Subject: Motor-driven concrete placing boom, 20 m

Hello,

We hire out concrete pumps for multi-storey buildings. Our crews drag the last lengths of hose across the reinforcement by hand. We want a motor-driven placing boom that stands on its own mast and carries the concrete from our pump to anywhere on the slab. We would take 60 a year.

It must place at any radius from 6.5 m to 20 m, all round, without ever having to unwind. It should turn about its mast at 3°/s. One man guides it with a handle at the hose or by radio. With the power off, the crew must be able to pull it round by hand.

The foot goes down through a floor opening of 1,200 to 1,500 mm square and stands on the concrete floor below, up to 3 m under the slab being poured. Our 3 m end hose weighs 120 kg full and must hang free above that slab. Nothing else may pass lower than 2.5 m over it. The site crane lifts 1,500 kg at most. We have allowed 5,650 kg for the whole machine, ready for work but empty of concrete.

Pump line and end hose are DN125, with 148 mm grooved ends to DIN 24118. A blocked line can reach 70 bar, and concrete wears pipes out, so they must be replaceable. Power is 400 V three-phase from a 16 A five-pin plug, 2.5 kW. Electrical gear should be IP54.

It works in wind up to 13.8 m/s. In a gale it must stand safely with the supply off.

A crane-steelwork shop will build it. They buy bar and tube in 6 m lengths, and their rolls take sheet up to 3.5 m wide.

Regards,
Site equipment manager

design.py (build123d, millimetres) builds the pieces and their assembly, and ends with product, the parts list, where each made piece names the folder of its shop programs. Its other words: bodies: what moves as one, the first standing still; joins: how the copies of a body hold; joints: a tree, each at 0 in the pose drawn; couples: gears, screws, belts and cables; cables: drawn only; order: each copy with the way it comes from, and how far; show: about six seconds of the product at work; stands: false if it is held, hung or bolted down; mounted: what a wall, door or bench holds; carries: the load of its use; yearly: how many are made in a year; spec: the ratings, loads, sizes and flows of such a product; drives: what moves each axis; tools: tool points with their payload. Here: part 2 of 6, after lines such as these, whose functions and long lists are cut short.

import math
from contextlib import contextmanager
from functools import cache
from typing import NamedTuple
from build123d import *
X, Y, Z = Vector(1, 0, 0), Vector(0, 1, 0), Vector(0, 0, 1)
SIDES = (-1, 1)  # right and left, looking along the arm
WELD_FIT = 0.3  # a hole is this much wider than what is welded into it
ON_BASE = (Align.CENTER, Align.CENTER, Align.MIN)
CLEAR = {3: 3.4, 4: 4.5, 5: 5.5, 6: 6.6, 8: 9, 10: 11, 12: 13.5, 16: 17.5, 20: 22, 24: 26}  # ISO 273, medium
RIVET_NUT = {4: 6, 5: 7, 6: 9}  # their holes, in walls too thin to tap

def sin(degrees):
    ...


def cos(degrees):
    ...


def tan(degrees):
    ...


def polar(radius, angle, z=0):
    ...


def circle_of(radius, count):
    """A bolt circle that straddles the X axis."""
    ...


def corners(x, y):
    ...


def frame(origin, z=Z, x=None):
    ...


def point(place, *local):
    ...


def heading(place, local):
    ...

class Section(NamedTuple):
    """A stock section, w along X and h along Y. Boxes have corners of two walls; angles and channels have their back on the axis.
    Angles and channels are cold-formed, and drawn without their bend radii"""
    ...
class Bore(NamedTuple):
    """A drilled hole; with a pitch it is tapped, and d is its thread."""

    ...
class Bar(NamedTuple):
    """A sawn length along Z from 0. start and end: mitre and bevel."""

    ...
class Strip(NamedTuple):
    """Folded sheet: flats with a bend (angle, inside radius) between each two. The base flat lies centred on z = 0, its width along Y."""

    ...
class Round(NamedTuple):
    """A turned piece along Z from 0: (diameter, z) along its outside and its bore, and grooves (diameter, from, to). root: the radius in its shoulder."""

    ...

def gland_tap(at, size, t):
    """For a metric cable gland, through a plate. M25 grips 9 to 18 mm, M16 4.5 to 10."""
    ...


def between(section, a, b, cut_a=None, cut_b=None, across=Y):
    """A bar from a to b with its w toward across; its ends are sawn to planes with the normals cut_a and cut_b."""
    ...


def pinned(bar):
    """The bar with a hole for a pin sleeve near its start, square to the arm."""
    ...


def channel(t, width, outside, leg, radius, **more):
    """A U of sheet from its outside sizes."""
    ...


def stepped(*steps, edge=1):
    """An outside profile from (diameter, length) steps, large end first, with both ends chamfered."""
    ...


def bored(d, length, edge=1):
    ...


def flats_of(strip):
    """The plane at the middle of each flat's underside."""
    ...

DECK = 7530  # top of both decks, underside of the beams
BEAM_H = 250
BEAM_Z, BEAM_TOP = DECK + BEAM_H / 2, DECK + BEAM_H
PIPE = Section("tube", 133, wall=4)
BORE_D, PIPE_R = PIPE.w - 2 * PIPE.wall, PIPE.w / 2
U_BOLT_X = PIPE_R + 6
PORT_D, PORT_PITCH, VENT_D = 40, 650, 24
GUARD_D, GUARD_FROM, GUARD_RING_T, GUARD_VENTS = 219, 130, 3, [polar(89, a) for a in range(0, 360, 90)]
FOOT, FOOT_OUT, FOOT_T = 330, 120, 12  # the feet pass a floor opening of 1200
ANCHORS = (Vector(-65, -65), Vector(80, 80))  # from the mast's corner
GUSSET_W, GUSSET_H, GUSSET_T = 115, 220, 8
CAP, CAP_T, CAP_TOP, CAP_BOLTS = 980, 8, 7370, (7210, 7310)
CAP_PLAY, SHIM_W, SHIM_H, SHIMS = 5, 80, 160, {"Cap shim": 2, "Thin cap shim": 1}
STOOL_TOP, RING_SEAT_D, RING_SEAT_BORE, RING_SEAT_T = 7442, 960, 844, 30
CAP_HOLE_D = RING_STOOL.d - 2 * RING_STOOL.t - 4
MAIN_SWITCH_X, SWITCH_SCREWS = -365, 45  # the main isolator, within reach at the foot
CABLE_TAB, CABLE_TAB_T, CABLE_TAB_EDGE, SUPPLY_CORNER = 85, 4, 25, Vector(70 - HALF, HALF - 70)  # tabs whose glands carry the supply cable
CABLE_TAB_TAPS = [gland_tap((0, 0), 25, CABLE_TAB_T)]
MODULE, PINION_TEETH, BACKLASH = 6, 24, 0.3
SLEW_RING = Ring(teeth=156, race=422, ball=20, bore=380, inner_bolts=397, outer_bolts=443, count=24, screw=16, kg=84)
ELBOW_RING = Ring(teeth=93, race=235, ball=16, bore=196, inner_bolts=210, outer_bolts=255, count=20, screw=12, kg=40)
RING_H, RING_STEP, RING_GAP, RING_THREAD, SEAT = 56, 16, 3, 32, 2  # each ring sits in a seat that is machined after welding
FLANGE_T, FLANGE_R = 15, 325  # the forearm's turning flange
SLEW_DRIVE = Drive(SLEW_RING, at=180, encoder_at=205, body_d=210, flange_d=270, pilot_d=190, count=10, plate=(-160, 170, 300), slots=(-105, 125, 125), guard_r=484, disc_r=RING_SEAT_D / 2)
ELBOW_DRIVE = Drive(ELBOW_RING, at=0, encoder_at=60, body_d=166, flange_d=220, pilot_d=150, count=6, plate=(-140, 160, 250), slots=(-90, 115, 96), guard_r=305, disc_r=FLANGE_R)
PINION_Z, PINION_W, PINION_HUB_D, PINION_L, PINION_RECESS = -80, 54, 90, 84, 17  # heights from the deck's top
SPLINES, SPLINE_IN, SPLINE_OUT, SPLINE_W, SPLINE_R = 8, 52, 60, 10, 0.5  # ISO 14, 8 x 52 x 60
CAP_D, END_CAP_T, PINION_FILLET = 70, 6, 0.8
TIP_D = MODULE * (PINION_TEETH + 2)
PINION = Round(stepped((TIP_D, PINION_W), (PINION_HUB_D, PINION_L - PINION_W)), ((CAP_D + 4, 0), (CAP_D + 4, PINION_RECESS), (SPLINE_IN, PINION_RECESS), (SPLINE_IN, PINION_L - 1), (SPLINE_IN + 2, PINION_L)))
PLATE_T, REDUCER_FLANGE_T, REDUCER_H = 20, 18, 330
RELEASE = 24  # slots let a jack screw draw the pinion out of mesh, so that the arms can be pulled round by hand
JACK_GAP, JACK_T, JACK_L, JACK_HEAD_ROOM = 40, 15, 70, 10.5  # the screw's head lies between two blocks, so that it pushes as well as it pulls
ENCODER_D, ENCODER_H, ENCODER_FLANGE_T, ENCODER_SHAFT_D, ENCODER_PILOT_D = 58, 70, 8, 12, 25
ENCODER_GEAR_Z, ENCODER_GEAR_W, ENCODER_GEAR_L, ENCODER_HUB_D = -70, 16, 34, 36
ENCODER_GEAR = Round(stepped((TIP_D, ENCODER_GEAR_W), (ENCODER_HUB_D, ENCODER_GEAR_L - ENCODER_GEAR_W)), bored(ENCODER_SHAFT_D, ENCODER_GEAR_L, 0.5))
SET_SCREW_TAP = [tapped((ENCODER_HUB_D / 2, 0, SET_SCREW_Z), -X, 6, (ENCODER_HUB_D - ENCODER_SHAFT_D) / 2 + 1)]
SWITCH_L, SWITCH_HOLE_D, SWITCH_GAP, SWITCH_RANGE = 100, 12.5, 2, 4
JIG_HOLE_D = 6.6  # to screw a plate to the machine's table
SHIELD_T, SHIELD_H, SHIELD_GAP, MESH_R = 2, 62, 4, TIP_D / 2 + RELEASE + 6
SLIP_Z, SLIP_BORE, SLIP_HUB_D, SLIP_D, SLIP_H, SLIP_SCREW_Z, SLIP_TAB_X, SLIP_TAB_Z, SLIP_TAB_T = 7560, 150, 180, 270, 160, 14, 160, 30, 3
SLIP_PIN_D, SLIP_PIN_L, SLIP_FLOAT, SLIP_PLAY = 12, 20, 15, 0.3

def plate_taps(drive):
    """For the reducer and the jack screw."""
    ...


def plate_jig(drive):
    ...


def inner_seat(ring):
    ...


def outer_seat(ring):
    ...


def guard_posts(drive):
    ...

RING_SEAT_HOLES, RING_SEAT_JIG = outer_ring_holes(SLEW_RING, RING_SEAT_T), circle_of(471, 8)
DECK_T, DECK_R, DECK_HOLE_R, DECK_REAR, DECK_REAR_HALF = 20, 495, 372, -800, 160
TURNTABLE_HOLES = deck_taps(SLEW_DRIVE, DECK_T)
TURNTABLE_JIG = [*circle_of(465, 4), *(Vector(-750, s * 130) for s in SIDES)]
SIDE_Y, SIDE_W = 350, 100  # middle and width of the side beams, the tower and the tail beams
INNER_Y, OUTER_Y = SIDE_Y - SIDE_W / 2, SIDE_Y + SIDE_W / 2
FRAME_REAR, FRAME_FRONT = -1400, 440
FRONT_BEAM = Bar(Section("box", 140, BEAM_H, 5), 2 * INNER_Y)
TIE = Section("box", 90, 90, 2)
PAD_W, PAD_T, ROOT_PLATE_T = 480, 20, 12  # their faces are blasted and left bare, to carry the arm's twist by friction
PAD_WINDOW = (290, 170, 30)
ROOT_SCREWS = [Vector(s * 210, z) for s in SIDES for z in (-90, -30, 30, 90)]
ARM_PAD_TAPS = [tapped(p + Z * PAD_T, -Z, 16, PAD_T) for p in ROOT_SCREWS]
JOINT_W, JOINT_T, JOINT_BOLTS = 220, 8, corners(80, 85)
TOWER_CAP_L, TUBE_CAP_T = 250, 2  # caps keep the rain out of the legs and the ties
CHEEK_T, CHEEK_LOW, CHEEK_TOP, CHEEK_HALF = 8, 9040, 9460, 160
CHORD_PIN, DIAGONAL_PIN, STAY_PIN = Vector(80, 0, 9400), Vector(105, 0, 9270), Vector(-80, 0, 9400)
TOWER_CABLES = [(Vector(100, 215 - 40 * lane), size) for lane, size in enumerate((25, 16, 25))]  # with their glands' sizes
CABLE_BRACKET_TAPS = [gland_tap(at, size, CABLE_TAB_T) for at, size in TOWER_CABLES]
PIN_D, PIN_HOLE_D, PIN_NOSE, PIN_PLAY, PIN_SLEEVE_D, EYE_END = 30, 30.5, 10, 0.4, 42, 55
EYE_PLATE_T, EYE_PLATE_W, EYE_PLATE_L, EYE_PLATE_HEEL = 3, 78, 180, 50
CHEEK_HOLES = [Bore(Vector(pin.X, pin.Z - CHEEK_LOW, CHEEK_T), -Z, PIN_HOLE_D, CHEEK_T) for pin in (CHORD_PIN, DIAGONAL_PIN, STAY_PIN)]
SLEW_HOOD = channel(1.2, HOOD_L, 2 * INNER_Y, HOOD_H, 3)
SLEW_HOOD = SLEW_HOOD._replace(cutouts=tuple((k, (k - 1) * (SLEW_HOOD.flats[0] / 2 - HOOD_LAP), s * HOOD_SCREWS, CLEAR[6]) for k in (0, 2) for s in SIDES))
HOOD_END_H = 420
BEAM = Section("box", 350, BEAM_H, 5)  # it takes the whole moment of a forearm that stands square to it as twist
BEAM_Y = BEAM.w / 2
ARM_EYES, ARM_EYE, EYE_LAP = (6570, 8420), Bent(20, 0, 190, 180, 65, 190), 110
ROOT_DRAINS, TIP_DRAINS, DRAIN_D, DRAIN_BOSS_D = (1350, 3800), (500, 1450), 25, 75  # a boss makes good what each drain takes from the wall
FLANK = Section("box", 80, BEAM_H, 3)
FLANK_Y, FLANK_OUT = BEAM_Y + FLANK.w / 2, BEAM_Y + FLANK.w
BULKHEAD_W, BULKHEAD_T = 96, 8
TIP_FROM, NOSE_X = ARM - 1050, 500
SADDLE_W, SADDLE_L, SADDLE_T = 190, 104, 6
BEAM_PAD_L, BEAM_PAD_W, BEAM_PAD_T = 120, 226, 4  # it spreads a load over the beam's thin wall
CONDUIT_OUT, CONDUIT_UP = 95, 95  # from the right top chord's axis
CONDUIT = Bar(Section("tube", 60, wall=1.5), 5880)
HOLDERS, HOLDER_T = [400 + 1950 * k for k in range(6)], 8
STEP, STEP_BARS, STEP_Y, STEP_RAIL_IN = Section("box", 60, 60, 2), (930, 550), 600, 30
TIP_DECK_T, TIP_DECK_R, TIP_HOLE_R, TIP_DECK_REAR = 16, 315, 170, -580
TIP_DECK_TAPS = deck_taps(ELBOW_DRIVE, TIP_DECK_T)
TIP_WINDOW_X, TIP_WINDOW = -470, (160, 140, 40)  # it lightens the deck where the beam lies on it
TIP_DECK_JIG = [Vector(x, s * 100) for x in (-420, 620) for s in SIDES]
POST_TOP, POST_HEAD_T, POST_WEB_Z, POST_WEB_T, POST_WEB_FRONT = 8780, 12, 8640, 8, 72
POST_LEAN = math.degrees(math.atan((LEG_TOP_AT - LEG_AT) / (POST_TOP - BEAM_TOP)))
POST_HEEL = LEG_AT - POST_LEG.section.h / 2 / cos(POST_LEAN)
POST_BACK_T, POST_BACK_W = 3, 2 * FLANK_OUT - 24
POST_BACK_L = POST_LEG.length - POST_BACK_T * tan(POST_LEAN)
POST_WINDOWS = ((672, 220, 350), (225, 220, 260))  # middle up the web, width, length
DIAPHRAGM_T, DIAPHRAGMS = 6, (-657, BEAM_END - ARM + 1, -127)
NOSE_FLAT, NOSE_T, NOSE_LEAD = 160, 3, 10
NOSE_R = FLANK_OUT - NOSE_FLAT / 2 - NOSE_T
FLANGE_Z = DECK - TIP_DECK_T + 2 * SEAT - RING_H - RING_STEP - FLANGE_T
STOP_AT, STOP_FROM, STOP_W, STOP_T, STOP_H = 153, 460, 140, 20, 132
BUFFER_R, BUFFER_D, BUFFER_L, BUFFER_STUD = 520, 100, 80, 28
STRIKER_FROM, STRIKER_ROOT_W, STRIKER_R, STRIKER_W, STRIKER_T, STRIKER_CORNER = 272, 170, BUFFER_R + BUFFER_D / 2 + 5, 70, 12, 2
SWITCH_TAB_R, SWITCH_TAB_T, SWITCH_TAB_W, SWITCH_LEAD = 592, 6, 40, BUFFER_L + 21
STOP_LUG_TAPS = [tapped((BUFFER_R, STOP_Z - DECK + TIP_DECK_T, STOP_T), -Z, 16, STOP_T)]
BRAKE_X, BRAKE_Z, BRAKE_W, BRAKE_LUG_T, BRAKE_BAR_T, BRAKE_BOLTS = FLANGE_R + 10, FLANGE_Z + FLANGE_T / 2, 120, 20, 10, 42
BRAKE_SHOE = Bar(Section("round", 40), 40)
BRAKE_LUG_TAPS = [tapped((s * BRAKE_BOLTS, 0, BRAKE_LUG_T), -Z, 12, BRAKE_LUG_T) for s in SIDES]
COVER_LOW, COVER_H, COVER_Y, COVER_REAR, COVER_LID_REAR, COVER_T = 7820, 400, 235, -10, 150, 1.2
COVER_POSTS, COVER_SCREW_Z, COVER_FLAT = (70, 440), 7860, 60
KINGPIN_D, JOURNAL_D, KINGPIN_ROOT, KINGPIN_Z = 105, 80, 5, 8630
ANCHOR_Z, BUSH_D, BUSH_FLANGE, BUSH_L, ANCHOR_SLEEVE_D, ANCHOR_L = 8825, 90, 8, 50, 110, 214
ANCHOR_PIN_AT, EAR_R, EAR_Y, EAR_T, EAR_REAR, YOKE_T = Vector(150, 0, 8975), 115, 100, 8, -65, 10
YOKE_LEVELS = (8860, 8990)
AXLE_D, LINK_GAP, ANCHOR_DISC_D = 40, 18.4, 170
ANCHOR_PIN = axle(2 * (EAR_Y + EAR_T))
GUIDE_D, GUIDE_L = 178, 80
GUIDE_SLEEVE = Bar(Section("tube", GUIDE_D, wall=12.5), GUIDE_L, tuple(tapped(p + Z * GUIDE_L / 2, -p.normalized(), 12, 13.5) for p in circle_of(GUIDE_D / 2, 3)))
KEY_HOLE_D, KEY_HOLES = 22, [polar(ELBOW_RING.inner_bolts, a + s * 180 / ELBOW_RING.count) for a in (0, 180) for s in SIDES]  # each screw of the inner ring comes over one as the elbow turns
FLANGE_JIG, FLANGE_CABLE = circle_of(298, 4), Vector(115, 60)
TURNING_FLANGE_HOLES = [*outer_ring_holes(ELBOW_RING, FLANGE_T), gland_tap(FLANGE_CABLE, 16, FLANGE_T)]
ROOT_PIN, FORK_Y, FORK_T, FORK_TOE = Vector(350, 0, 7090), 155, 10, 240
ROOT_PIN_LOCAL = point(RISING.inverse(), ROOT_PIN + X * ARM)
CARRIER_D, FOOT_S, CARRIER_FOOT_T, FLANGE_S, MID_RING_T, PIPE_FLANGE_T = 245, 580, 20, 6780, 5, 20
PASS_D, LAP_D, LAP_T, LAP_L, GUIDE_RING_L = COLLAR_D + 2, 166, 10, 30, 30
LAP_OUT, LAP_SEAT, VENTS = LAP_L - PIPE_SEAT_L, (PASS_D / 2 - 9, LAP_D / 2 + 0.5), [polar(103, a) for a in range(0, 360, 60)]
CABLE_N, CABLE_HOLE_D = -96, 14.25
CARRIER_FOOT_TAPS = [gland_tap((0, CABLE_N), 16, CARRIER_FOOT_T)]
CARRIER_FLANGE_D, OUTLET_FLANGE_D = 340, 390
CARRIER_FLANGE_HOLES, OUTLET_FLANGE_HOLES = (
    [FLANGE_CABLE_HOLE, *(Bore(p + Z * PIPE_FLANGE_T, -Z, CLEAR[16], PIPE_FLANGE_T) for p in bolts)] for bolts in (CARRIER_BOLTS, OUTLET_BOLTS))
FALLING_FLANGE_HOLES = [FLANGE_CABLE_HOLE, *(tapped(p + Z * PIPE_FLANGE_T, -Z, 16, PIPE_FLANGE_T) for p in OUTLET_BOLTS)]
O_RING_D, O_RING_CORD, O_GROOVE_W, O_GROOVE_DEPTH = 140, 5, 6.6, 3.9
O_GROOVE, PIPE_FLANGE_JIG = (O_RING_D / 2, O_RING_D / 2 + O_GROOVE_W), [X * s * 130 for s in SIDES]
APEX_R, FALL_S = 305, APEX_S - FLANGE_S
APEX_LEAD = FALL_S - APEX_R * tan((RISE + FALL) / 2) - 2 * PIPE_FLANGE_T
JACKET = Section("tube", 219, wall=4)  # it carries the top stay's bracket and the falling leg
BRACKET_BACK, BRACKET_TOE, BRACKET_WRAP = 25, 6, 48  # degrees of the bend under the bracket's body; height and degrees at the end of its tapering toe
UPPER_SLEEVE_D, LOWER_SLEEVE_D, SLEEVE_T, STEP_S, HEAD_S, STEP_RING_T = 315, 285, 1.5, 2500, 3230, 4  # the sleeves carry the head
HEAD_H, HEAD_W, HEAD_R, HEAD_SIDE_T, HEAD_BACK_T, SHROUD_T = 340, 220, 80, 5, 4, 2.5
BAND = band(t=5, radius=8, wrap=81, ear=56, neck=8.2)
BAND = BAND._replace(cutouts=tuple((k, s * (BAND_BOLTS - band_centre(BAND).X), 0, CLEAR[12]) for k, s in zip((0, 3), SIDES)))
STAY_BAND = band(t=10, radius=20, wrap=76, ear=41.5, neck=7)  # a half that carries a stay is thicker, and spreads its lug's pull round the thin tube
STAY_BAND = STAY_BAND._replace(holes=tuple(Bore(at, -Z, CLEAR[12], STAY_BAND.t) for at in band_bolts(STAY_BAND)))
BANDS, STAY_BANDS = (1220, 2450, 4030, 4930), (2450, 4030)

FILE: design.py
LUG_N, LUG_T, LUG_R, APEX_LUG = 205, 12, 36, (6900, 250)
STAY_ENDS = [*((s, LUG_N) for s in STAY_BANDS), APEX_LUG]
CHAIN_WIRE, CHAIN_PITCH, CHAIN_GAP, MASTER_WIRE, MASTER_PITCH, MASTER_GAP, STAY_LINKS = 13, 80, 22, 18, 160, 56, (13, 29, 61)
BUCKLE_D, BUCKLE_L, BUCKLE_THREAD, JAW_W, JAW_GAP, JAW_DEPTH, JAW_L, JAW_SCREW_L = 80, 520, 30, 56, 22, 58, 80, 240
BUCKLE_NUT_AF, BUCKLE_NUT_H = 46, 15  # a lock nut at each end, ISO 4035
# A jaw's bolt bears on its plain shank; a lock nut and a split pin behind it keep it in
JAW_BOLT_L, JAW_BOLT_PLAIN, SPLIT_PIN_AT, SPLIT_PIN_D, SPLIT_PIN_L = 90, JAW_W - 2, 83, 4, 36
CHAIN_LUG_OUT, CHAIN_LUG_T, CHAIN_LUG_BACK = 40, 6, 45
HEAVY_WASHER_BORE, HEAVY_WASHER_D, HEAVY_WASHER_T = 13, 30, 6
SAFETY_WIRE, SAFETY_PITCH, SAFETY_GAP, SAFETY_LINKS = 10, 56, 16, 35

# ---------------------------------------------------------------- tail

TAIL_SPLICE, TAIL_END, SPLICE_T = -6650, -8500, 8
TAIL_START = FRAME_REAR - 2 * JOINT_T
LASHING_HOLES, LASHING_D = (-4620, -4500), 40
TAIL_BEAM = Bar(Section("channel", BEAM_H, SIDE_W, 5), TAIL_START - TAIL_SPLICE, tuple(Bore(Z * (x - TAIL_SPLICE), Y, LASHING_D, 5) for x in LASHING_HOLES))
CARRIER_H, CARRIER_T, BOX_BOLT_Y, BOX_BOLTS = 160, 5, 372, (-8455, -7345)
BALLAST_CARRIER = Bar(Section("channel", CARRIER_H, SIDE_W, CARRIER_T), TAIL_SPLICE - SPLICE_T - TAIL_END,
                      tuple(Bore(Vector(s * CARRIER_H / 2, BOX_BOLT_Y - INNER_Y, x - TAIL_END), -X * s, CLEAR[16], CARRIER_T) for x in BOX_BOLTS for s in SIDES))
# A haunch leads the pull in the carrier's top flange up into the tail beam's
HAUNCH_H, HAUNCH_SLOPE, HAUNCH_LAP = BEAM_H - CARRIER_H, 10, 70
HAUNCH_L = HAUNCH_H / tan(HAUNCH_SLOPE)
HAUNCH_TOE = TAIL_SPLICE - SPLICE_T - HAUNCH_L
HAUNCH_STRAP = Strip(CARRIER_T, SIDE_W, (HAUNCH_LAP, HAUNCH_H / sin(HAUNCH_SLOPE) - 3 * CARRIER_T * tan(HAUNCH_SLOPE / 2), HAUNCH_LAP), ((HAUNCH_SLOPE, CARRIER_T), (-HAUNCH_SLOPE, CARRIER_T)), 0)
CARRIER_RIBS = (*(x + 35 for x in BOX_BOLTS), HAUNCH_TOE)
TAIL_TIE, TAIL_TIES = Bar(Section("angle", 50, 40, 4), 2 * OUTER_Y - 20), [-1500 - 920 * k for k in range(7)]
WALKWAY_T, WALKWAY_X = 1.5, (TAIL_TIES[0] + TAIL_TIES[-1]) / 2
TAIL_PIN, STAY_LUG_W, STAY_LUG_FOOT = Vector(-6430, 0, 7850), 140, 80
STAY_LUG_HOLE = [Bore(Vector(0, TAIL_PIN.Z - DECK, CHEEK_T), -Z, PIN_HOLE_D, CHEEK_T)]
STAY_LINE = between(TIE, STAY_PIN - (TAIL_PIN - STAY_PIN).normalized() * EYE_END, TAIL_PIN + (TAIL_PIN - STAY_PIN).normalized() * EYE_END)
TAIL_STAY = pinned(STAY_LINE._replace(length=STAY_LINE.length / 2))  # butt-welded from two lengths
SIGN_POSTS, SIGN_FRONT, SIGN_REAR, SIGN_LOW, SIGN_TOP, SIGN_T, SIGN_POST_Z = [-380 - 1240 * k for k in range(4)], -320, -4160, 7784, 8630, 2, 7600
SIGN_SCREWS = (7860, 8560)
SIGN_POST = Bar(Section("box", 40, 40, 2.5), SIGN_TOP - 10 - SIGN_POST_Z, tuple(Bore(Vector(20, 0, z - SIGN_POST_Z), -X, RIVET_NUT[6], 2.5) for z in SIGN_SCREWS))
SIGN_FACE = SIGN_TOP - SIGN_LOW - 3 * SIGN_T
SIGN_PANEL = Strip(SIGN_T, SIGN_FRONT - SIGN_REAR, (SIGN_FACE, 36), ((90, 2 * SIGN_T),), 0,
                   tuple((0, z - SIGN_LOW - SIGN_FACE / 2, x - (SIGN_FRONT + SIGN_REAR) / 2, CLEAR[6]) for x in SIGN_POSTS for z in SIGN_SCREWS))
GUY_AT, GUY_EAR_R, GUY_EAR_T = Vector(-6520, 0, 8330), 95, 4
SPOOL_L = ANCHOR_PIN.length - 2 * GUY_EAR_T - 1
GUY_SPOOL = Round(stepped((130, SPOOL_L)), bored(AXLE_D + 1, SPOOL_L), ((110, SPOOL_L / 2 - 11.5, SPOOL_L / 2 + 11.5),))
BOX_T, LIFTING_EYE = 2, ARM_EYE._replace(d=25)
UPPER_X, UPPER_L, UPPER_W, UPPER_H, UPPER_FLOOR_T = -7900, 1030, 1040, 990, 2.5
NAME_L, NAME_H, NAME_T, NAME_SCREWS = 780, 150, 2, corners(360, 45)
BOX_SCREWS = [Vector(s * 350, UPPER_H / 2 - 130) for s in SIDES]  # they anchor the thin wall in the concrete
BOX_STRAP, BOX_STRAP_DROP = Bar(Section("rect", 25, 3), UPPER_W - 20), 190  # across the seam of the two halves
UPPER_HALF = channel(BOX_T, UPPER_H, UPPER_L, UPPER_W / 2, 2 * BOX_T, cutouts=tuple((1, p.X, p.Y, CLEAR[8]) for p in (*NAME_SCREWS, *BOX_SCREWS)))
# A channel under the lid props the two lifting eyes apart, with a flange behind each leg, and takes the slings' inward pull
SPREADER = channel(BOX_T, UPPER_L - 2 * BOX_T, 2 * LIFTING_EYE.radius + BOX_T, EYE_LAP, 2 * BOX_T)
BOX_LUG, BOX_LUGS = Strip(4, 130, (130, 60), ((90, 4),), 0), (-290, 290)
LOWER_X, LOWER_L, LOWER_W, LOWER_H, HANGER_T = -7730, 950, 680, 890, 6
# The lower box hangs on one lug that is cast in over its centre of gravity. The crane's chain goes down between the carriers, and holds the box against them while it is bolted
HOIST_LUG_T, HOIST_LUG_H, HOIST_EYE_R, HOIST_HOLE_D, HOIST_STEM_W, HOIST_FOOT_L, HOIST_FOOT_H = 8, 975, 55, 50, 50, 260, 30
SKID = Bar(Section("box", 160, 40, 2), LOWER_L - 60)
BOX_NUTS = [Vector(q.X, UPPER_H / 2 - q.Y) for q in (*NAME_SCREWS, *BOX_SCREWS)]  # along the box, and above its floor
UPPER_FILL, LOWER_FILL, CONCRETE = 465, 760, 2.4e-3  # depths, and g/mm3: the mast bears about 73 kN m either way, stretched and full or folded and empty
LOWER_HALF = channel(BOX_T, LOWER_H, LOWER_L, LOWER_W / 2, 2 * BOX_T, cutouts=((0, 0, LOWER_H / 2 - LOWER_FILL - 8, 16),))  # rain runs off the ballast through the hole
FILLER_D, LID_T, FILLER_SCREWS = 400, 1.5, circle_of(218, 4)  # the upper box is filled through its lid

# ---------------------------------------------------------------- control cabinet: u across, v up, w from its back toward its cover

CABINET_W, CABINET_H, CABINET_D, CABINET_T, CABINET_LIP, CABINET_FLOOR_T = 620, 860, 300, 1.5, 30, 4
CABINET_Z = 7760
CABINET = frame((880, 190, CABINET_Z + CABINET_FLOOR_T + CABINET_H / 2), Y, -X)
CABINET_ARMS, CABINET_BOLTS = (-250, 250), (70, 230)
CABINET_ARM = Bar(Section("angle", 50, 50, 4), 330, tuple(Bore(Vector(30, 0, CABINET.position.Y - BEAM_Y - BEAM_PAD_T + w), Y, CLEAR[8], 4) for w in CABINET_BOLTS))
COVER_EDGE, COVER_PITCH, CABINET_COVER_T = 19, 195, 1.5
COVER_ROWS = [k * COVER_PITCH for k in range(-2, 3)]
SIDE_SCREWS = [Vector(s * (CABINET_W / 2 - COVER_EDGE), v) for s in SIDES for v in COVER_ROWS]
LINTEL_SCREWS = [X * s * COVER_PITCH / 2 for s in SIDES]
COVER_SCREWS = [*SIDE_SCREWS, *corners(COVER_PITCH / 2, (CABINET_H - CABINET_LIP) / 2)]
PANEL_W, PANEL_H, PANEL_T, PANEL_OFF, PANEL_SCREWS = 530, 780, 2, 12, corners(245, 370)
FAN_SCREWS, FAN_D, FAN_DEPTH = 62, 80, 28
# On the wall that faces the tower: place, hole and screws
WALL_UNITS = {"Filter fan": (Vector(0, -300, 150), FAN_D, FAN_SCREWS), "Isolator": (Vector(0, -60, 170), 25, SWITCH_SCREWS),
              "Stop button": (Vector(0, 120, 170), 25, SWITCH_SCREWS), "Exit filter": (Vector(0, 320, 150), FAN_D, FAN_SCREWS)}
CORNER, STANDOFFS = 3 * CABINET_T, {3: 4.2, 5: 7.1}
CABINET_BODY = Strip(
    CABINET_T, CABINET_H, (CABINET_LIP - CORNER, CABINET_D - 2 * CORNER, CABINET_W - 2 * CORNER, CABINET_D - 2 * CORNER, CABINET_LIP - CORNER), ((90, 2 * CABINET_T),) * 4, 2,
    (*((2, p.X, p.Y, STANDOFFS[5]) for p in PANEL_SCREWS),
     *((3, p.Z - CABINET_D / 2, p.Y + s * span, RIVET_NUT[5] if s else hole) for p, hole, span in WALL_UNITS.values() for s in (-1, 0, 1)),
     *((2 + 2 * s, s * (COVER_EDGE - (CABINET_LIP + CORNER) / 2), v, RIVET_NUT[5]) for s in SIDES for v in COVER_ROWS)))
GLANDS, GLAND_W = [-175 + 50 * k for k in range(8)], 110
EARTH_GLAND = Vector(-150, -190)
FLOOR_GLANDS = [*zip((Vector(u, -GLAND_W) for u in GLANDS), (25, 25, 16, 16, 25, 16, 25, 16)), (EARTH_GLAND, 16)]
CABINET_FLOOR_TAPS = [gland_tap(at, size, CABINET_FLOOR_T) for at, size in FLOOR_GLANDS]
STUD_BASE, STUD_L, EARTH_LUG_T, EARTH_LUG_L = 0.8, 12, 1, 22
BEACON_AT, BEACON_SCREWS = Vector(170, -160), 56
ANTENNA_AT, ANTENNA_SCREWS = Vector(60, -60), 30  # outside the steel
GASKET_T, GASKET_FITTED, COVER_SPACER_D = 4, 2.5, 10  # spacers set the foam's squeeze
# Units that are screwed to the panel: width, height, depth, and their places
TAB_T, TAB_OUT = 3, 9
PANEL_UNITS = {"Servo drive": ((80, 190, 180), [(-180, 220), (-80, 220)]), "Braking resistor": ((40, 190, 25), [(0, 220), (55, 220)]), "Radio receiver": ((100, 80, 40), [(175, 110)])}
RAIL_L, RAILS, RAIL_SCREWS = 460, (-50, -240), (-215, 215)  # top-hat rail 35 x 7.5 to EN 60715
RAIL_UNITS = {"Residual-current breaker": ((72, 85, 70), 0, [-160]), "Phase monitor": ((22, 85, 90), 0, [-105]), "Contactor": ((45, 85, 90), 0, [-60, -10]),
              "Power supply": ((60, 120, 120), 0, [70]), "Safety relay": ((45, 100, 110), 0, [150]), "Terminal strip": ((380, 55, 45), 1, [0])}
BOARD_L, BOARD_W, BOARD_T, BOARD_AT, BOARD_OFF, BOARD_SCREWS = 130, 100, 1.6, Vector(175, 270), 10, [Vector(u, s * 45) for u in (-60, 0, 60) for s in SIDES]
BOARD_PLUGS = {"supply": (-48, -40), "brakes": (-31, -40), "signals": (11, -40), "safety": (37, -40), "switches": (-26, 41), "bus": (12, 41)}  # first pins
PANEL_NUTS = [Vector(u, v) for u, v in (
    *((u, v + s * (size[1] / 2 + TAB_OUT)) for size, places in PANEL_UNITS.values() for u, v in places for s in SIDES), *((u, v) for v in RAILS for u in RAIL_SCREWS))]


# ================================================================ features that many pieces share


def drill(holes):
    """Cuts the holes in the part being built. A blind thread has four pitches of core hole under it."""
    for d, depth in {(h.d, h.depth) for h in holes}:
        with Locations(*(Plane(h.at, z_dir=h.along) for h in holes if (h.d, h.depth) == (d, depth))):
            Cylinder(d / 2, depth, align=ON_BASE, mode=Mode.SUBTRACT)
    for h in holes:
        if h.blind:
            with Locations(Plane(h.at, z_dir=h.along)):
                Cylinder((h.d - h.pitch) / 2, h.depth + 4 * h.pitch, align=ON_BASE, mode=Mode.SUBTRACT)


def pierce(d, *places):
    """Round holes in the sketch being built."""
    with Locations(*places):
        Circle(d / 2, mode=Mode.SUBTRACT)


def recess(radii, top, depth):
    """A ring-shaped seat or groove in the top of the part being built."""
    with BuildSketch(Plane.XY.offset(top)) as seat:
        Circle(radii[1])
        Circle(radii[0], mode=Mode.SUBTRACT)
    extrude(seat.sketch, amount=-depth, mode=Mode.SUBTRACT)


def spin(*profile, mode=Mode.ADD):
    """Revolves (radius, z) corners about Z in the part being built."""
    with BuildSketch(Plane.XZ) as half:
        Polygon(*profile, align=None)
    revolve(half.sketch, Axis.Z, mode=mode)


def disc(d, low, high, mode=Mode.ADD):
    with Locations((0, 0, low)):
        Cylinder(d / 2, high - low, align=ON_BASE, mode=mode)


def outline(*points):
    Polygon(*points, align=None)


def profile_of(section):
    kind, w, h, wall = section
    with BuildSketch() as s:
        if kind == "box":
            RectangleRounded(w, h, 2 * wall)
            RectangleRounded(w - 2 * wall, h - 2 * wall, wall, mode=Mode.SUBTRACT)
        elif kind == "rect":
            Rectangle(w, h)
        elif kind == "angle":
            outline((0, 0), (w, 0), (w, wall), (wall, wall), (wall, h), (0, h))
        elif kind == "channel":
            outline((-w / 2, 0), (w / 2, 0), (w / 2, h), (w / 2 - wall, h), (w / 2 - wall, wall), (wall - w / 2, wall), (wall - w / 2, h), (-w / 2, h))
        else:
            Circle(w / 2)
            if wall:
                Circle(w / 2 - wall, mode=Mode.SUBTRACT)
    return s.sketch


def sawn(bar):
    spare = 2 * max(bar.section.w, bar.section.h)
    with BuildPart() as p:
        extrude(Pos(0, 0, -spare) * profile_of(bar.section), amount=bar.length + 2 * spare, dir=Z)
        for z, (mitre, bevel), keep in ((0, bar.start, Keep.TOP), (bar.length, bar.end, Keep.BOTTOM)):
            split(bisect_by=Plane((0, 0, z), z_dir=(-tan(mitre), -tan(bevel), 1)), keep=keep)
        drill(bar.holes)
    return p.part


def folded(strip):
    planes = flats_of(strip)
    with BuildPart() as p:
        with BuildSketch(Plane.XZ):
            with BuildLine():
                for z in (0, strip.t):
                    ends = [[(q.X, q.Z) for q in (point(plane, s * flat / 2, 0, z) for s in SIDES)] for plane, flat in zip(planes, strip.flats)]
                    lines = [Line(*pair) for pair in ends]
                    for before, after in zip(lines, lines[1:]):
                        TangentArc(before @ 1, after @ 0, tangent=before % 1)
                for plane, x in ((planes[0], -strip.flats[0] / 2), (planes[-1], strip.flats[-1] / 2)):
                    Line(*((q.X, q.Z) for q in (point(plane, x, 0, z) for z in (0, strip.t))))
            make_face()
        extrude(amount=strip.width / 2, both=True)
        drill([Bore(point(planes[k], u, v, 0), heading(planes[k], Z), d, strip.t) for k, u, v, d in strip.cutouts])
        drill(strip.holes)
    return p.part


def rolled(shell):
    with BuildPart() as p:
        with BuildSketch(Plane.YZ):
            with Locations((-shell.d / 2, 0)):
                Rectangle(shell.t, shell.length, align=Align.MIN)
        revolve(axis=Axis((0, 0, 0), -Z), revolution_arc=shell.angle)
        drill([Bore(polar(shell.d / 2, angle, z), -polar(1, angle), d, shell.t + d / 4) for angle, z, d in shell.holes])
    return p.part


def turned(piece):
    inside = piece.inside or ((0, 0), (0, piece.outside[-1][1]))
    with BuildPart() as p:
        spin(*((d / 2, z) for d, z in (*piece.outside, *inside[::-1])))
        if piece.root:
            d, z = piece.outside[3]
            fillet([e for e in p.edges().filter_by(GeomType.CIRCLE) if abs(2 * e.radius - d) + abs(e.arc_center.Z - z) < 0.01], piece.root)
        for d, low, high in piece.grooves:
            spin((d / 2, low), (d, low), (d, high), (d / 2, high), mode=Mode.SUBTRACT)
        drill(piece.holes)
    return p.part


def bent(rod):
    with BuildPart() as p:
        with BuildLine():
            lead = Line((0, 0), (rod.lead, 0))
            arc = JernArc(lead @ 1, lead % 1, rod.radius, rod.angle)
            Line(arc @ 1, arc @ 1 + arc % 1 * rod.tail)
        sweep(Plane.YZ * profile_of(Section("tube", rod.d, wall=rod.wall)))
    return p.part


def gear_outline(teeth):
    """Involute teeth at 20 degrees, the first on the X axis."""
    pitch_r = MODULE * teeth / 2
    base, tip, root = pitch_r * cos(20), pitch_r + MODULE, pitch_r - 1.25 * MODULE

    def half_angle(r):
        pressure = math.acos(min(base / r, 1))
        return math.degrees((math.pi * MODULE - 2 * BACKLASH) / (4 * pitch_r) + tan(20) - math.radians(20) - math.tan(pressure) + pressure)

    low = max(base, root)
    foot = half_angle(low) + (math.degrees(0.3 * MODULE / root) if low > root else 0)  # where the root's fillet ends
    radii = [low + (tip - low) * (k / 5) ** 1.5 for k in range(6)]
    with BuildLine() as tooth:
        for s in SIDES:
            Spline(*(polar(r, s * half_angle(r)) for r in radii))
            if low > root:
                TangentArc(polar(low, s * half_angle(low)), polar(root, s * foot), tangent=-polar(1, s * half_angle(low)))
        ThreePointArc(*(polar(tip, s * half_angle(tip)) for s in (-1, 0, 1)))
        ThreePointArc(*(polar(root, a) for a in (foot, 180 / teeth, 360 / teeth - foot)))
    return Face(Wire([edge.rotate(Axis.Z, k * 360 / teeth) for k in range(teeth) for edge in tooth.edges()]))


def spline_section(play=0):
    """The straight-sided spline; the bore or the shaft's core rounds what lies between two ribs."""
    half, outside = (SPLINE_W - play) / 2, (SPLINE_OUT - 16 * play) / 2
    rib = [(SPLINE_IN / 2 - 2, -half), (outside, -half), (outside, half), (SPLINE_IN / 2 - 2, half)]
    with BuildSketch() as s:
        outline(*(Vector(corner).rotate(Axis.Z, a) for a in range(0, 360, 360 // SPLINES) for corner in rib))
        fillet([v for v in s.vertices() if Vector(v).length > outside], SPLINE_R)
    return s.sketch


def flat_plate(w, h, t, hole_d=0, holes=(), taps=(), radius=0):
    with BuildPart() as p:
        with BuildSketch():
            RectangleRounded(w, h, radius) if radius else Rectangle(w, h)
            if holes:
                pierce(hole_d, *holes)
        extrude(amount=t)
        drill(taps)
    return p.part


def round_plate(d, t, hole_d=0):
    with BuildPart() as p:
        with BuildSketch():
            Circle(d / 2)
            if hole_d:
                pierce(hole_d, (0, 0))
        extrude(amount=t)
    return p.part


def lug(t, at, radius, hole_d, *foot):
    """A plate that runs from the corners of its foot to a round eye."""
    with BuildPart() as p:
        with BuildSketch():
            with BuildLine():
                eye = Vector(at)
                ends = []
                for corner, s in ((Vector(foot[-1]), 1), (Vector(foot[0]), -1)):
                    away = corner - eye
                    ends.append(eye + away.normalized().rotate(Axis.Z, s * math.degrees(math.acos(radius / away.length))) * radius)
                Polyline(ends[1], *foot, ends[0])
                TangentArc(*ends, tangent=ends[0] - Vector(foot[-1]))
            make_face()
            pierce(hole_d, at)
        extrude(amount=t, dir=Z)
    return p.part


def mesh_outline(drive, edge=0):
    """What the wall round a drive's two gears takes in, with an edge beyond it; X lies midway between them."""
    radius = MESH_R + SHIELD_T + edge
    with BuildSketch() as s:
        Rectangle(drive.gear.X + radius, 2 * (drive.gear.Y + radius), align=(Align.MIN, Align.CENTER))
        fillet(s.vertices().group_by(Axis.X)[-1], radius)
    return s.sketch


def deck_openings(drive):
    """The slot for the pinion's hub and the encoder's pilot hole, in the sketch of a deck."""
    with Locations(Rot(0, 0, -drive.at) * Pos(drive.ring.centres + RELEASE / 2, 0)):
        SlotCenterToCenter(RELEASE, PINION_HUB_D + 10, mode=Mode.SUBTRACT)
    pierce(ENCODER_PILOT_D + 0.5, polar(drive.ring.centres, -drive.encoder_at))


def pipe_flange(d, bore, holes, radii, depth):
    """With a groove for an O-ring, or a seat for a lap ring."""
    with BuildPart() as p:
        with BuildSketch():
            Circle(d / 2)
            pierce(bore, (0, 0))
            pierce(JIG_HOLE_D, *PIPE_FLANGE_JIG)
        extrude(amount=PIPE_FLANGE_T)
        recess(radii, PIPE_FLANGE_T, depth)
        drill(holes)
    return p.part


def pipe_holes():
    """The hole that the concrete pipe is drawn through and the vents round it, in the sketch being built."""
    pierce(PASS_D, (0, 0))
    pierce(VENT_D, *VENTS)


def diaphragm(d, t):
    with BuildPart() as p:
        with BuildSketch():
            Circle(d / 2)
            pipe_holes()
            pierce(CABLE_HOLE_D, (0, CABLE_N))
        extrude(amount=t)
    return p.part


# ================================================================ mast


def make_foot_plate():
    with BuildPart() as p:
        with BuildSketch():
            with Locations((FOOT / 2 - FOOT_OUT, FOOT / 2 - FOOT_OUT)):
                RectangleRounded(FOOT, FOOT, 10)
            pierce(CLEAR[24], *ANCHORS)
        extrude(amount=FOOT_T)
    return p.part


def gusset(w, h, t):
    with BuildPart() as p:
        with BuildSketch():
            outline((0, 0), (w, 0), (w, 15), (15, h), (0, h))
        extrude(amount=t)
    return p.part


def make_foot_gusset():
    return gusset(GUSSET_W, GUSSET_H, GUSSET_T)


def shim(t):
    return flat_plate(SHIM_W, SHIM_H, t, CLEAR[20], [(0, z - sum(CAP_BOLTS) / 2) for z in CAP_BOLTS], radius=5)


def make_cap_shim():
    return shim(SHIMS["Cap shim"])


def make_thin_cap_shim():
    return shim(SHIMS["Thin cap shim"])


def make_cap_plate():
    with BuildPart() as p:
        with BuildSketch():
            RectangleRounded(CAP, CAP, 10)
            pierce(CAP_HOLE_D, (0, 0))
        extrude(amount=CAP_T)
    return p.part


def make_cable_tab():
    with BuildPart() as p:
        with BuildSketch():
            with Locations((CABLE_TAB_EDGE - CABLE_TAB / 2,) * 2):
                RectangleRounded(CABLE_TAB, CABLE_TAB, 5)
        extrude(amount=CABLE_TAB_T)
        drill(CABLE_TAB_TAPS)
    return p.part


def make_ring_seat():
    with BuildPart() as p:
        with BuildSketch():
            Circle(RING_SEAT_D / 2)
            pierce(RING_SEAT_BORE, (0, 0))
            pierce(JIG_HOLE_D, *RING_SEAT_JIG)
        extrude(amount=RING_SEAT_T)
        recess(outer_seat(SLEW_RING), RING_SEAT_T, SEAT)
        drill(RING_SEAT_HOLES)
    return p.part


# ================================================================ turntable and drives


def make_turntable_deck():
    with BuildPart() as p:
        with BuildSketch():
            Circle(DECK_R)
            outline((0, -OUTER_Y), (0, OUTER_Y), (-560, OUTER_Y), (DECK_REAR, DECK_REAR_HALF), (DECK_REAR, -DECK_REAR_HALF), (-400, -SIDE_Y))
            pierce(2 * DECK_HOLE_R, (0, 0))
            pierce(JIG_HOLE_D, *TURNTABLE_JIG)
            deck_openings(SLEW_DRIVE)
        extrude(amount=DECK_T)
        recess(inner_seat(SLEW_RING), DECK_T, SEAT)
        drill(TURNTABLE_HOLES)
    return p.part


def make_arm_pad():
    """It is welded to the front beam round its edge and its window."""
    with BuildPart() as p:
        with BuildSketch():
            Rectangle(PAD_W, BEAM_H)
            RectangleRounded(*PAD_WINDOW, mode=Mode.SUBTRACT)
        extrude(amount=PAD_T)
        drill(ARM_PAD_TAPS)
    return p.part


def make_side_beam_cap():
    return flat_plate(SIDE_W, BEAM_H, 4, radius=8)


def make_joint_plate():
    return flat_plate(JOINT_W, BEAM_H, JOINT_T, CLEAR[16], JOINT_BOLTS, radius=8)


def make_tower_cheek():
    with BuildPart() as p:
        with BuildSketch() as s:
            shoulder, top = DIAGONAL_PIN.Z - CHEEK_LOW, CHEEK_TOP - CHEEK_LOW
            outline((25 - CHEEK_HALF, 0), (CHEEK_HALF - 25, 0), (CHEEK_HALF, shoulder), (CHEEK_HALF - 25, top), (25 - CHEEK_HALF, top), (-CHEEK_HALF, shoulder))
            fillet(s.vertices(), 30)
        extrude(amount=CHEEK_T)
        drill(CHEEK_HOLES)
    return p.part

def make_tower_cap():
    return flat_plate(TOWER_CAP_L, SIDE_W - 1, TUBE_CAP_T, radius=5)


def make_tie_cap():
    return flat_plate(TIE.w, TIE.h, TUBE_CAP_T, radius=2 * TIE.wall)


def make_step_cap():
    return flat_plate(STEP.w, STEP.h, TUBE_CAP_T, radius=2 * STEP.wall)


def make_eye_plate():
    """Drawn from the pin's axis. It is welded all round, and its length ahead of the pin eases the pull into the tube."""
    with BuildPart() as p:
        with BuildSketch():
            with Locations((EYE_PLATE_L / 2 - EYE_PLATE_HEEL, 0)):
                RectangleRounded(EYE_PLATE_L, EYE_PLATE_W, 12)
            pierce(PIN_SLEEVE_D, (0, 0))
        extrude(amount=EYE_PLATE_T)
    return p.part


def make_pin_spacer():
    return round_plate(55, PIN_NOSE, PIN_HOLE_D)


def make_slip_ring_stay():
    """Drawn from the slew axis. Its fork keeps the slip ring's case from turning, and leaves it free to follow the riser."""
    mouth, root = SLIP_TAB_X - SLIP_FLOAT - 10, FRAME_FRONT - FRONT_BEAM.section.w
    with BuildPart() as p:
        with BuildSketch() as s:
            outline((mouth, -25), (root, -40), (root, 40), (mouth, 25))
            fillet(s.vertices().group_by(Axis.X)[0], 8)
            with Locations((mouth, 0)):
                SlotCenterToCenter(2 * (SLIP_TAB_X + SLIP_FLOAT - mouth), SLIP_PIN_D + SLIP_PLAY, mode=Mode.SUBTRACT)
        extrude(amount=SLIP_TAB_T)
    return p.part


def make_cable_bracket():
    """Drawn from the tower's axis; its straight edge is welded to the head beam."""
    (left, _), (middle, _), (right, _) = TOWER_CABLES
    with BuildPart() as p:
        with BuildSketch() as s:
            with Locations((TIE.w / 2, middle.Y)):
                Rectangle(middle.X + CABLE_TAB_EDGE - TIE.w / 2, left.Y - right.Y + 2 * CABLE_TAB_EDGE, align=(Align.MIN, Align.CENTER))
            fillet(s.vertices().group_by(Axis.X)[-1], 10)
        extrude(amount=CABLE_TAB_T)
        drill(CABLE_BRACKET_TAPS)
    return p.part


def make_jack_block():
    """The screw drops into its slot."""
    with BuildPart() as p:
        with BuildSketch():
            outline((-45, 0), (45, 0), (25, 35), (-25, 35))
            with Locations((0, PLATE_T / 2 + 20)):
                SlotCenterToCenter(40, CLEAR[10], rotation=90, mode=Mode.SUBTRACT)
        extrude(amount=JACK_T)
    return p.part


def drive_plate(drive):
    inner, outer, width = drive.plate
    with BuildPart() as p:
        with BuildSketch():
            with Locations(((inner + outer) / 2, 0)):
                RectangleRounded(outer - inner, width, 15)
            pierce(drive.pilot_d, (0, 0))
            pierce(JIG_HOLE_D, *plate_jig(drive))
            with Locations(*(q - X * RELEASE / 2 for q in drive.plate_screws)):
                SlotCenterToCenter(RELEASE, CLEAR[16], mode=Mode.SUBTRACT)
        extrude(amount=PLATE_T)
        drill(plate_taps(drive))
    return p.part


def make_slew_drive_plate():
    return drive_plate(SLEW_DRIVE)


def make_elbow_drive_plate():
    return drive_plate(ELBOW_DRIVE)


def guard_floor(drive):
    inside = mesh_outline(drive)
    with BuildPart() as p:
        with BuildSketch() as s:
            add(inside)
            Circle(drive.disc_r + SHIELD_GAP, mode=Mode.SUBTRACT)
            fillet(s.vertices().group_by(Axis.X)[0], 4)
            pierce(CLEAR[6], *guard_posts(drive))
        extrude(amount=SHIELD_T)
    return p.part


def make_slew_guard_floor():
    return guard_floor(SLEW_DRIVE)


def make_elbow_guard_floor():
    return guard_floor(ELBOW_DRIVE)


def toothed(blank, width):
    with BuildPart() as p:
        add(turned(blank))
        with BuildSketch() as gaps:
            Circle(TIP_D)
            add(gear_outline(PINION_TEETH), mode=Mode.SUBTRACT)
        extrude(amount=width, mode=Mode.SUBTRACT)
    return p.part


def make_pinion():
    with BuildPart() as p:
        add(toothed(PINION, PINION_W))
        fillet([e for e in p.edges().filter_by(GeomType.CIRCLE) if (2 * e.radius, round(e.arc_center.Z)) in ((PINION_HUB_D, PINION_W), (CAP_D + 4, PINION_RECESS))], PINION_FILLET)
        extrude(spline_section(), amount=PINION_L, mode=Mode.SUBTRACT)
    return p.part


def make_encoder_gear():
    with BuildPart() as p:
        add(toothed(ENCODER_GEAR, ENCODER_GEAR_W))
        drill(SET_SCREW_TAP)
    return p.part


def make_end_cap():
    return round_plate(CAP_D, END_CAP_T, CLEAR[16])


def make_hood_end():
    return flat_plate(2 * (INNER_Y - SLEW_HOOD.t), HOOD_END_H, SLEW_HOOD.t, radius=SLEW_HOOD.bends[0][1])


# ================================================================ main arm and elbow


def make_root_plate():
    """It has the pad's window"""
    with BuildPart() as p:
        with BuildSketch():
            Rectangle(PAD_W, BEAM_H)
            RectangleRounded(*PAD_WINDOW, mode=Mode.SUBTRACT)
            pierce(CLEAR[16], *ROOT_SCREWS)
        extrude(amount=ROOT_PLATE_T)
    return p.part


def make_beam_cap():
    return flat_plate(BEAM.w - 2, BEAM_H, BEAM.wall, radius=2 * BEAM.wall)


def make_bulkhead():
    return flat_plate(BULKHEAD_W, BEAM_H, BULKHEAD_T, 8, [(0, 30 - BEAM_H / 2)])  # the hole vents the box behind it


def make_beam_pad():
    return flat_plate(BEAM_PAD_L, BEAM_PAD_W, BEAM_PAD_T, radius=8)


def make_drain_boss():
    return round_plate(DRAIN_BOSS_D, BEAM.wall, DRAIN_D)


def make_saddle():
    return flat_plate(SADDLE_L, SADDLE_W, SADDLE_T, CLEAR[12], [(0, s * U_BOLT_X) for s in SIDES], radius=8)


def make_guard_ring():
    with BuildPart() as p:
        with BuildSketch():
            Circle(GUARD_D / 2)
            pierce(PIPE.w + WELD_FIT, (0, 0))
            pierce(VENT_D, *GUARD_VENTS)
        extrude(amount=GUARD_RING_T)
    return p.part


def make_conduit_holder():
    return lug(HOLDER_T, (-CONDUIT_OUT, CONDUIT_UP), CONDUIT.section.w / 2 + 10, CONDUIT.section.w + WELD_FIT, (-TIE.w / 2, TIE.h / 2), (TIE.w / 2, TIE.h / 2), (TIE.w / 2, TIE.h / 2 + 12))


def make_tip_deck():
    over_gears = Rot(0, 0, -ELBOW_DRIVE.middle) * mesh_outline(ELBOW_DRIVE, 4)
    with BuildPart() as p:
        with BuildSketch() as s:
            Rectangle(NOSE_X + NOSE_LEAD + NOSE_R + NOSE_T + 5, 2 * (FLANK_OUT + 5), align=(Align.MIN, Align.CENTER))
            fillet(s.vertices().group_by(Axis.X)[-1], NOSE_R + NOSE_T + 5)
            outline((TIP_DECK_REAR, -BEAM_Y), (0, -FLANK_OUT), (0, FLANK_OUT), (TIP_DECK_REAR, BEAM_Y))
            Circle(TIP_DECK_R)
            add(over_gears)
            pierce(2 * TIP_HOLE_R, (0, 0))
            pierce(JIG_HOLE_D, *TIP_DECK_JIG)
            with Locations((TIP_WINDOW_X, 0)):
                RectangleRounded(*TIP_WINDOW, mode=Mode.SUBTRACT)
            deck_openings(ELBOW_DRIVE)
        extrude(amount=TIP_DECK_T)
        recess(inner_seat(ELBOW_RING), TIP_DECK_T, SEAT)
        drill(TIP_DECK_TAPS)
    return p.part


def make_brake_lug():
    """Drawn from the shoe's axis; its top edge is welded under the deck."""
    with BuildPart() as p:
        with BuildSketch() as s:
            outline((-BRAKE_W / 2, -35), (BRAKE_W / 2, -35), (BRAKE_W / 2, DECK - TIP_DECK_T - BRAKE_Z), (-BRAKE_W / 2, DECK - TIP_DECK_T - BRAKE_Z))
            fillet(s.vertices().group_by(Axis.Y)[0], 15)
            pierce(BRAKE_SHOE.section.w + 0.5, (0, 0))
        extrude(amount=BRAKE_LUG_T)
        drill(BRAKE_LUG_TAPS)
    return p.part


def make_brake_bar():
    return flat_plate(BRAKE_W, BRAKE_SHOE.section.w, BRAKE_BAR_T, CLEAR[12], [(s * BRAKE_BOLTS, 0) for s in SIDES], radius=10)


def make_stop_lug():
    with BuildPart() as p:
        with BuildSketch() as s:
            outline((STOP_FROM, 0), (STOP_FROM, -STOP_H), (STOP_FROM + STOP_W, -STOP_H), (STOP_FROM + STOP_W, 0))
            fillet(s.vertices().group_by(Axis.Y)[0], 12)
        extrude(amount=STOP_T)
        drill(STOP_LUG_TAPS)
    return p.part


def make_switch_tab():
    with BuildPart() as p:
        with BuildSketch() as s:
            Rectangle(SWITCH_LEAD + SWITCH_TAB_W / 2, SWITCH_TAB_W, align=(Align.MIN, Align.CENTER))
            fillet(s.vertices().group_by(Axis.X)[-1], 10)
            pierce(SWITCH_HOLE_D, (SWITCH_LEAD, 0))
        extrude(amount=SWITCH_TAB_T)
    return p.part


def make_post_head():
    with BuildPart() as p:
        with BuildSketch():
            with Locations((-45, 0)):
                RectangleRounded(295, 2 * FLANK_OUT + 16, 12)
            pierce(KINGPIN_D + WELD_FIT, (0, 0))
        extrude(amount=POST_HEAD_T)
    return p.part


def make_post_web():
    """Drawn from the kingpin's axis; its rear edge is welded to the post's back."""
    rear = POST_HEEL + (POST_WEB_Z + POST_WEB_T - BEAM_TOP) * tan(POST_LEAN)
    with BuildPart() as p:
        with BuildSketch():
            with Locations((rear, 0)):
                Rectangle(POST_WEB_FRONT - rear, 2 * BEAM_Y, align=(Align.MIN, Align.CENTER))
            pierce(KINGPIN_D + WELD_FIT, (0, 0))
        extrude(amount=POST_WEB_T)
    return p.part


def make_post_back():
    with BuildPart() as p:
        with BuildSketch():
            Rectangle(POST_BACK_L, POST_BACK_W, align=(Align.MIN, Align.CENTER))
            for at, width, length in POST_WINDOWS:
                with Locations((at, 0)):
                    SlotOverall(length, width, mode=Mode.SUBTRACT)
        extrude(amount=POST_BACK_T)
    return p.part


def make_diaphragm():
    return flat_plate(FLANK.w, FLANK.h, DIAPHRAGM_T)


def make_cover_lid():
    with BuildPart() as p:
        with BuildSketch():
            nose, half = NOSE_X + NOSE_LEAD, COVER_Y + COVER_T
            outline((COVER_LID_REAR, -half), (nose, -half), (nose, half), (COVER_LID_REAR, half))
            with Locations((nose, 0)):
                SlotCenterToCenter(COVER_FLAT, 2 * half - COVER_FLAT, rotation=90)
        extrude(amount=COVER_T)
    return p.part


def make_anchor_yoke():
    return flat_plate(-2 * EAR_REAR, 2 * EAR_Y, YOKE_T, ANCHOR_SLEEVE_D + WELD_FIT, [(0, 0)])


def make_anchor_ear():
    return lug(EAR_T, (ANCHOR_PIN_AT.X, ANCHOR_PIN_AT.Z - ANCHOR_Z), EAR_R, AXLE_D + PIN_PLAY, (EAR_REAR - 10, YOKE_LEVELS[1] + 30 - ANCHOR_Z), (EAR_REAR - 10, -10), (60, -10))


def make_anchor_disc():
    return round_plate(ANCHOR_DISC_D, END_CAP_T, CLEAR[16])


def make_kingpin_cap():
    return round_plate(ANCHOR_SLEEVE_D, END_CAP_T, CLEAR[16])


# ================================================================ forearm


def make_turning_flange():
    with BuildPart() as p:
        with BuildSketch():
            Circle(FLANGE_R)
            pierce(KEY_HOLE_D, *KEY_HOLES)
            pierce(GUIDE_D - 2 * GUIDE_SLEEVE.section.wall, (0, 0))
            pierce(JIG_HOLE_D, *FLANGE_JIG)
        extrude(amount=FLANGE_T)
        recess(outer_seat(ELBOW_RING), FLANGE_T, SEAT)
        drill(TURNING_FLANGE_HOLES)
    return p.part


def make_striker():
    """Drawn from the elbow's axis."""
    with BuildPart() as p:
        with BuildSketch() as s:
            half = [(STRIKER_FROM, STRIKER_ROOT_W / 2), (BUFFER_R - BUFFER_D / 2 - 10, STRIKER_W / 2), (STRIKER_R + 10, STRIKER_W / 2)]
            outline(*((x, -y) for x, y in half), *half[::-1])
            with Locations(Rot(0, 0, 180)):
                Circle(STRIKER_R, mode=Mode.INTERSECT)
            fillet(s.vertices().group_by(Axis.X)[-1], STRIKER_CORNER)
        extrude(amount=STRIKER_T)
    return p.part


def make_fork_cheek():
    """Its foot runs out across the ring's bolt circle, which bears its toe"""
    return lug(FORK_T, (ROOT_PIN.X, ROOT_PIN.Z - FLANGE_Z), 60, AXLE_D + PIN_PLAY, (FORK_TOE, 0), (-130, 0), (-130, -30))


def make_carrier_foot():
    with BuildPart() as p:
        with BuildSketch():
            Circle(CARRIER_D / 2 + 8)
            with Locations((0, 70)):
                RectangleRounded(2 * FORK_Y - 2, 220, 5)
            pipe_holes()
        extrude(amount=CARRIER_FOOT_T)
        drill(CARRIER_FOOT_TAPS)
    return p.part


def make_root_lug():
    return lug(FORK_T, (ROOT_PIN_LOCAL.Z - FOOT_S, ROOT_PIN_LOCAL.Y), 48, AXLE_D + PIN_PLAY, (0, -30), (0, 170))


def make_mid_ring():
    return diaphragm(CARRIER_D, MID_RING_T)


def make_carrier_flange():
    return pipe_flange(CARRIER_FLANGE_D, PASS_D, CARRIER_FLANGE_HOLES, LAP_SEAT, LAP_T)


def make_bend_inlet_flange():
    return pipe_flange(CARRIER_FLANGE_D, BORE_D, CARRIER_FLANGE_HOLES, O_GROOVE, O_GROOVE_DEPTH)


def make_bend_outlet_flange():
    return pipe_flange(OUTLET_FLANGE_D, BORE_D, OUTLET_FLANGE_HOLES, O_GROOVE, O_GROOVE_DEPTH)


def make_falling_flange():
    return pipe_flange(OUTLET_FLANGE_D, PASS_D, FALLING_FLANGE_HOLES, LAP_SEAT, LAP_T)


def make_apex_bracket():
    """It takes the top stay, and its window takes the crane's hook. Its toe runs out along the jacket, so that no hard spot bears on the wall."""
    start, back = FLANGE_S + 2 * PIPE_FLANGE_T, JACKET.w / 2
    centre, outside = Vector(APEX_LEAD, -APEX_R), APEX_R + back
    with BuildPart() as p:
        with BuildSketch():
            with BuildLine():
                foot = Line((0, back), (APEX_LEAD, back))
                arc = JernArc(foot @ 1, foot % 1, outside, -BRACKET_WRAP)
                toe = Line(arc @ 1, centre + polar(outside + BRACKET_TOE, 90 - BRACKET_WRAP))
                taper = RadiusArc(toe @ 1, centre + polar(outside + 45, 90 - BRACKET_BACK), -outside)
                eye = Vector(APEX_LUG[0] - start, APEX_LUG[1])
                Polyline(taper @ 1, (304, 285), eye + (-20, LUG_R), eye + (-LUG_R, 15), eye + (-LUG_R, -45), (0, CARRIER_FLANGE_D / 2 - 10), foot @ 0)
            make_face()
            pierce(20.5, eye)
            with BuildSketch(mode=Mode.SUBTRACT) as window:
                outline((165, 155), (245, 130), (272, 260), (165, 260))
                fillet(window.vertices(), 20)
        extrude(amount=LUG_T, dir=Z)
    return p.part


def make_band_lug():
    foot = CARRIER_D / 2 + STAY_BAND.t
    return lug(LUG_T, (0, LUG_N), LUG_R, 20.5, (-BAND.width / 2, foot), (BAND.width / 2, foot))


def make_chain_lug():
    return lug(CHAIN_LUG_T, (CHAIN_LUG_BACK, CHAIN_LUG_OUT), 24, CLEAR[12], (0, 36), (0, 0), (CHAIN_LUG_BACK + 35, 0))


def make_step_ring():
    return diaphragm(UPPER_SLEEVE_D + 16, STEP_RING_T)


def make_head_back():
    with BuildPart() as p:
        with BuildSketch():
            Circle(LOWER_SLEEVE_D / 2 + 10)
            RectangleRounded(HEAD_W + 2 * HEAD_SIDE_T + 8, HEAD_H + 8, 5)
            pierce(PASS_D, (0, 0))
            pierce(CABLE_HOLE_D, (0, CABLE_N))
        extrude(amount=HEAD_BACK_T)
    return p.part
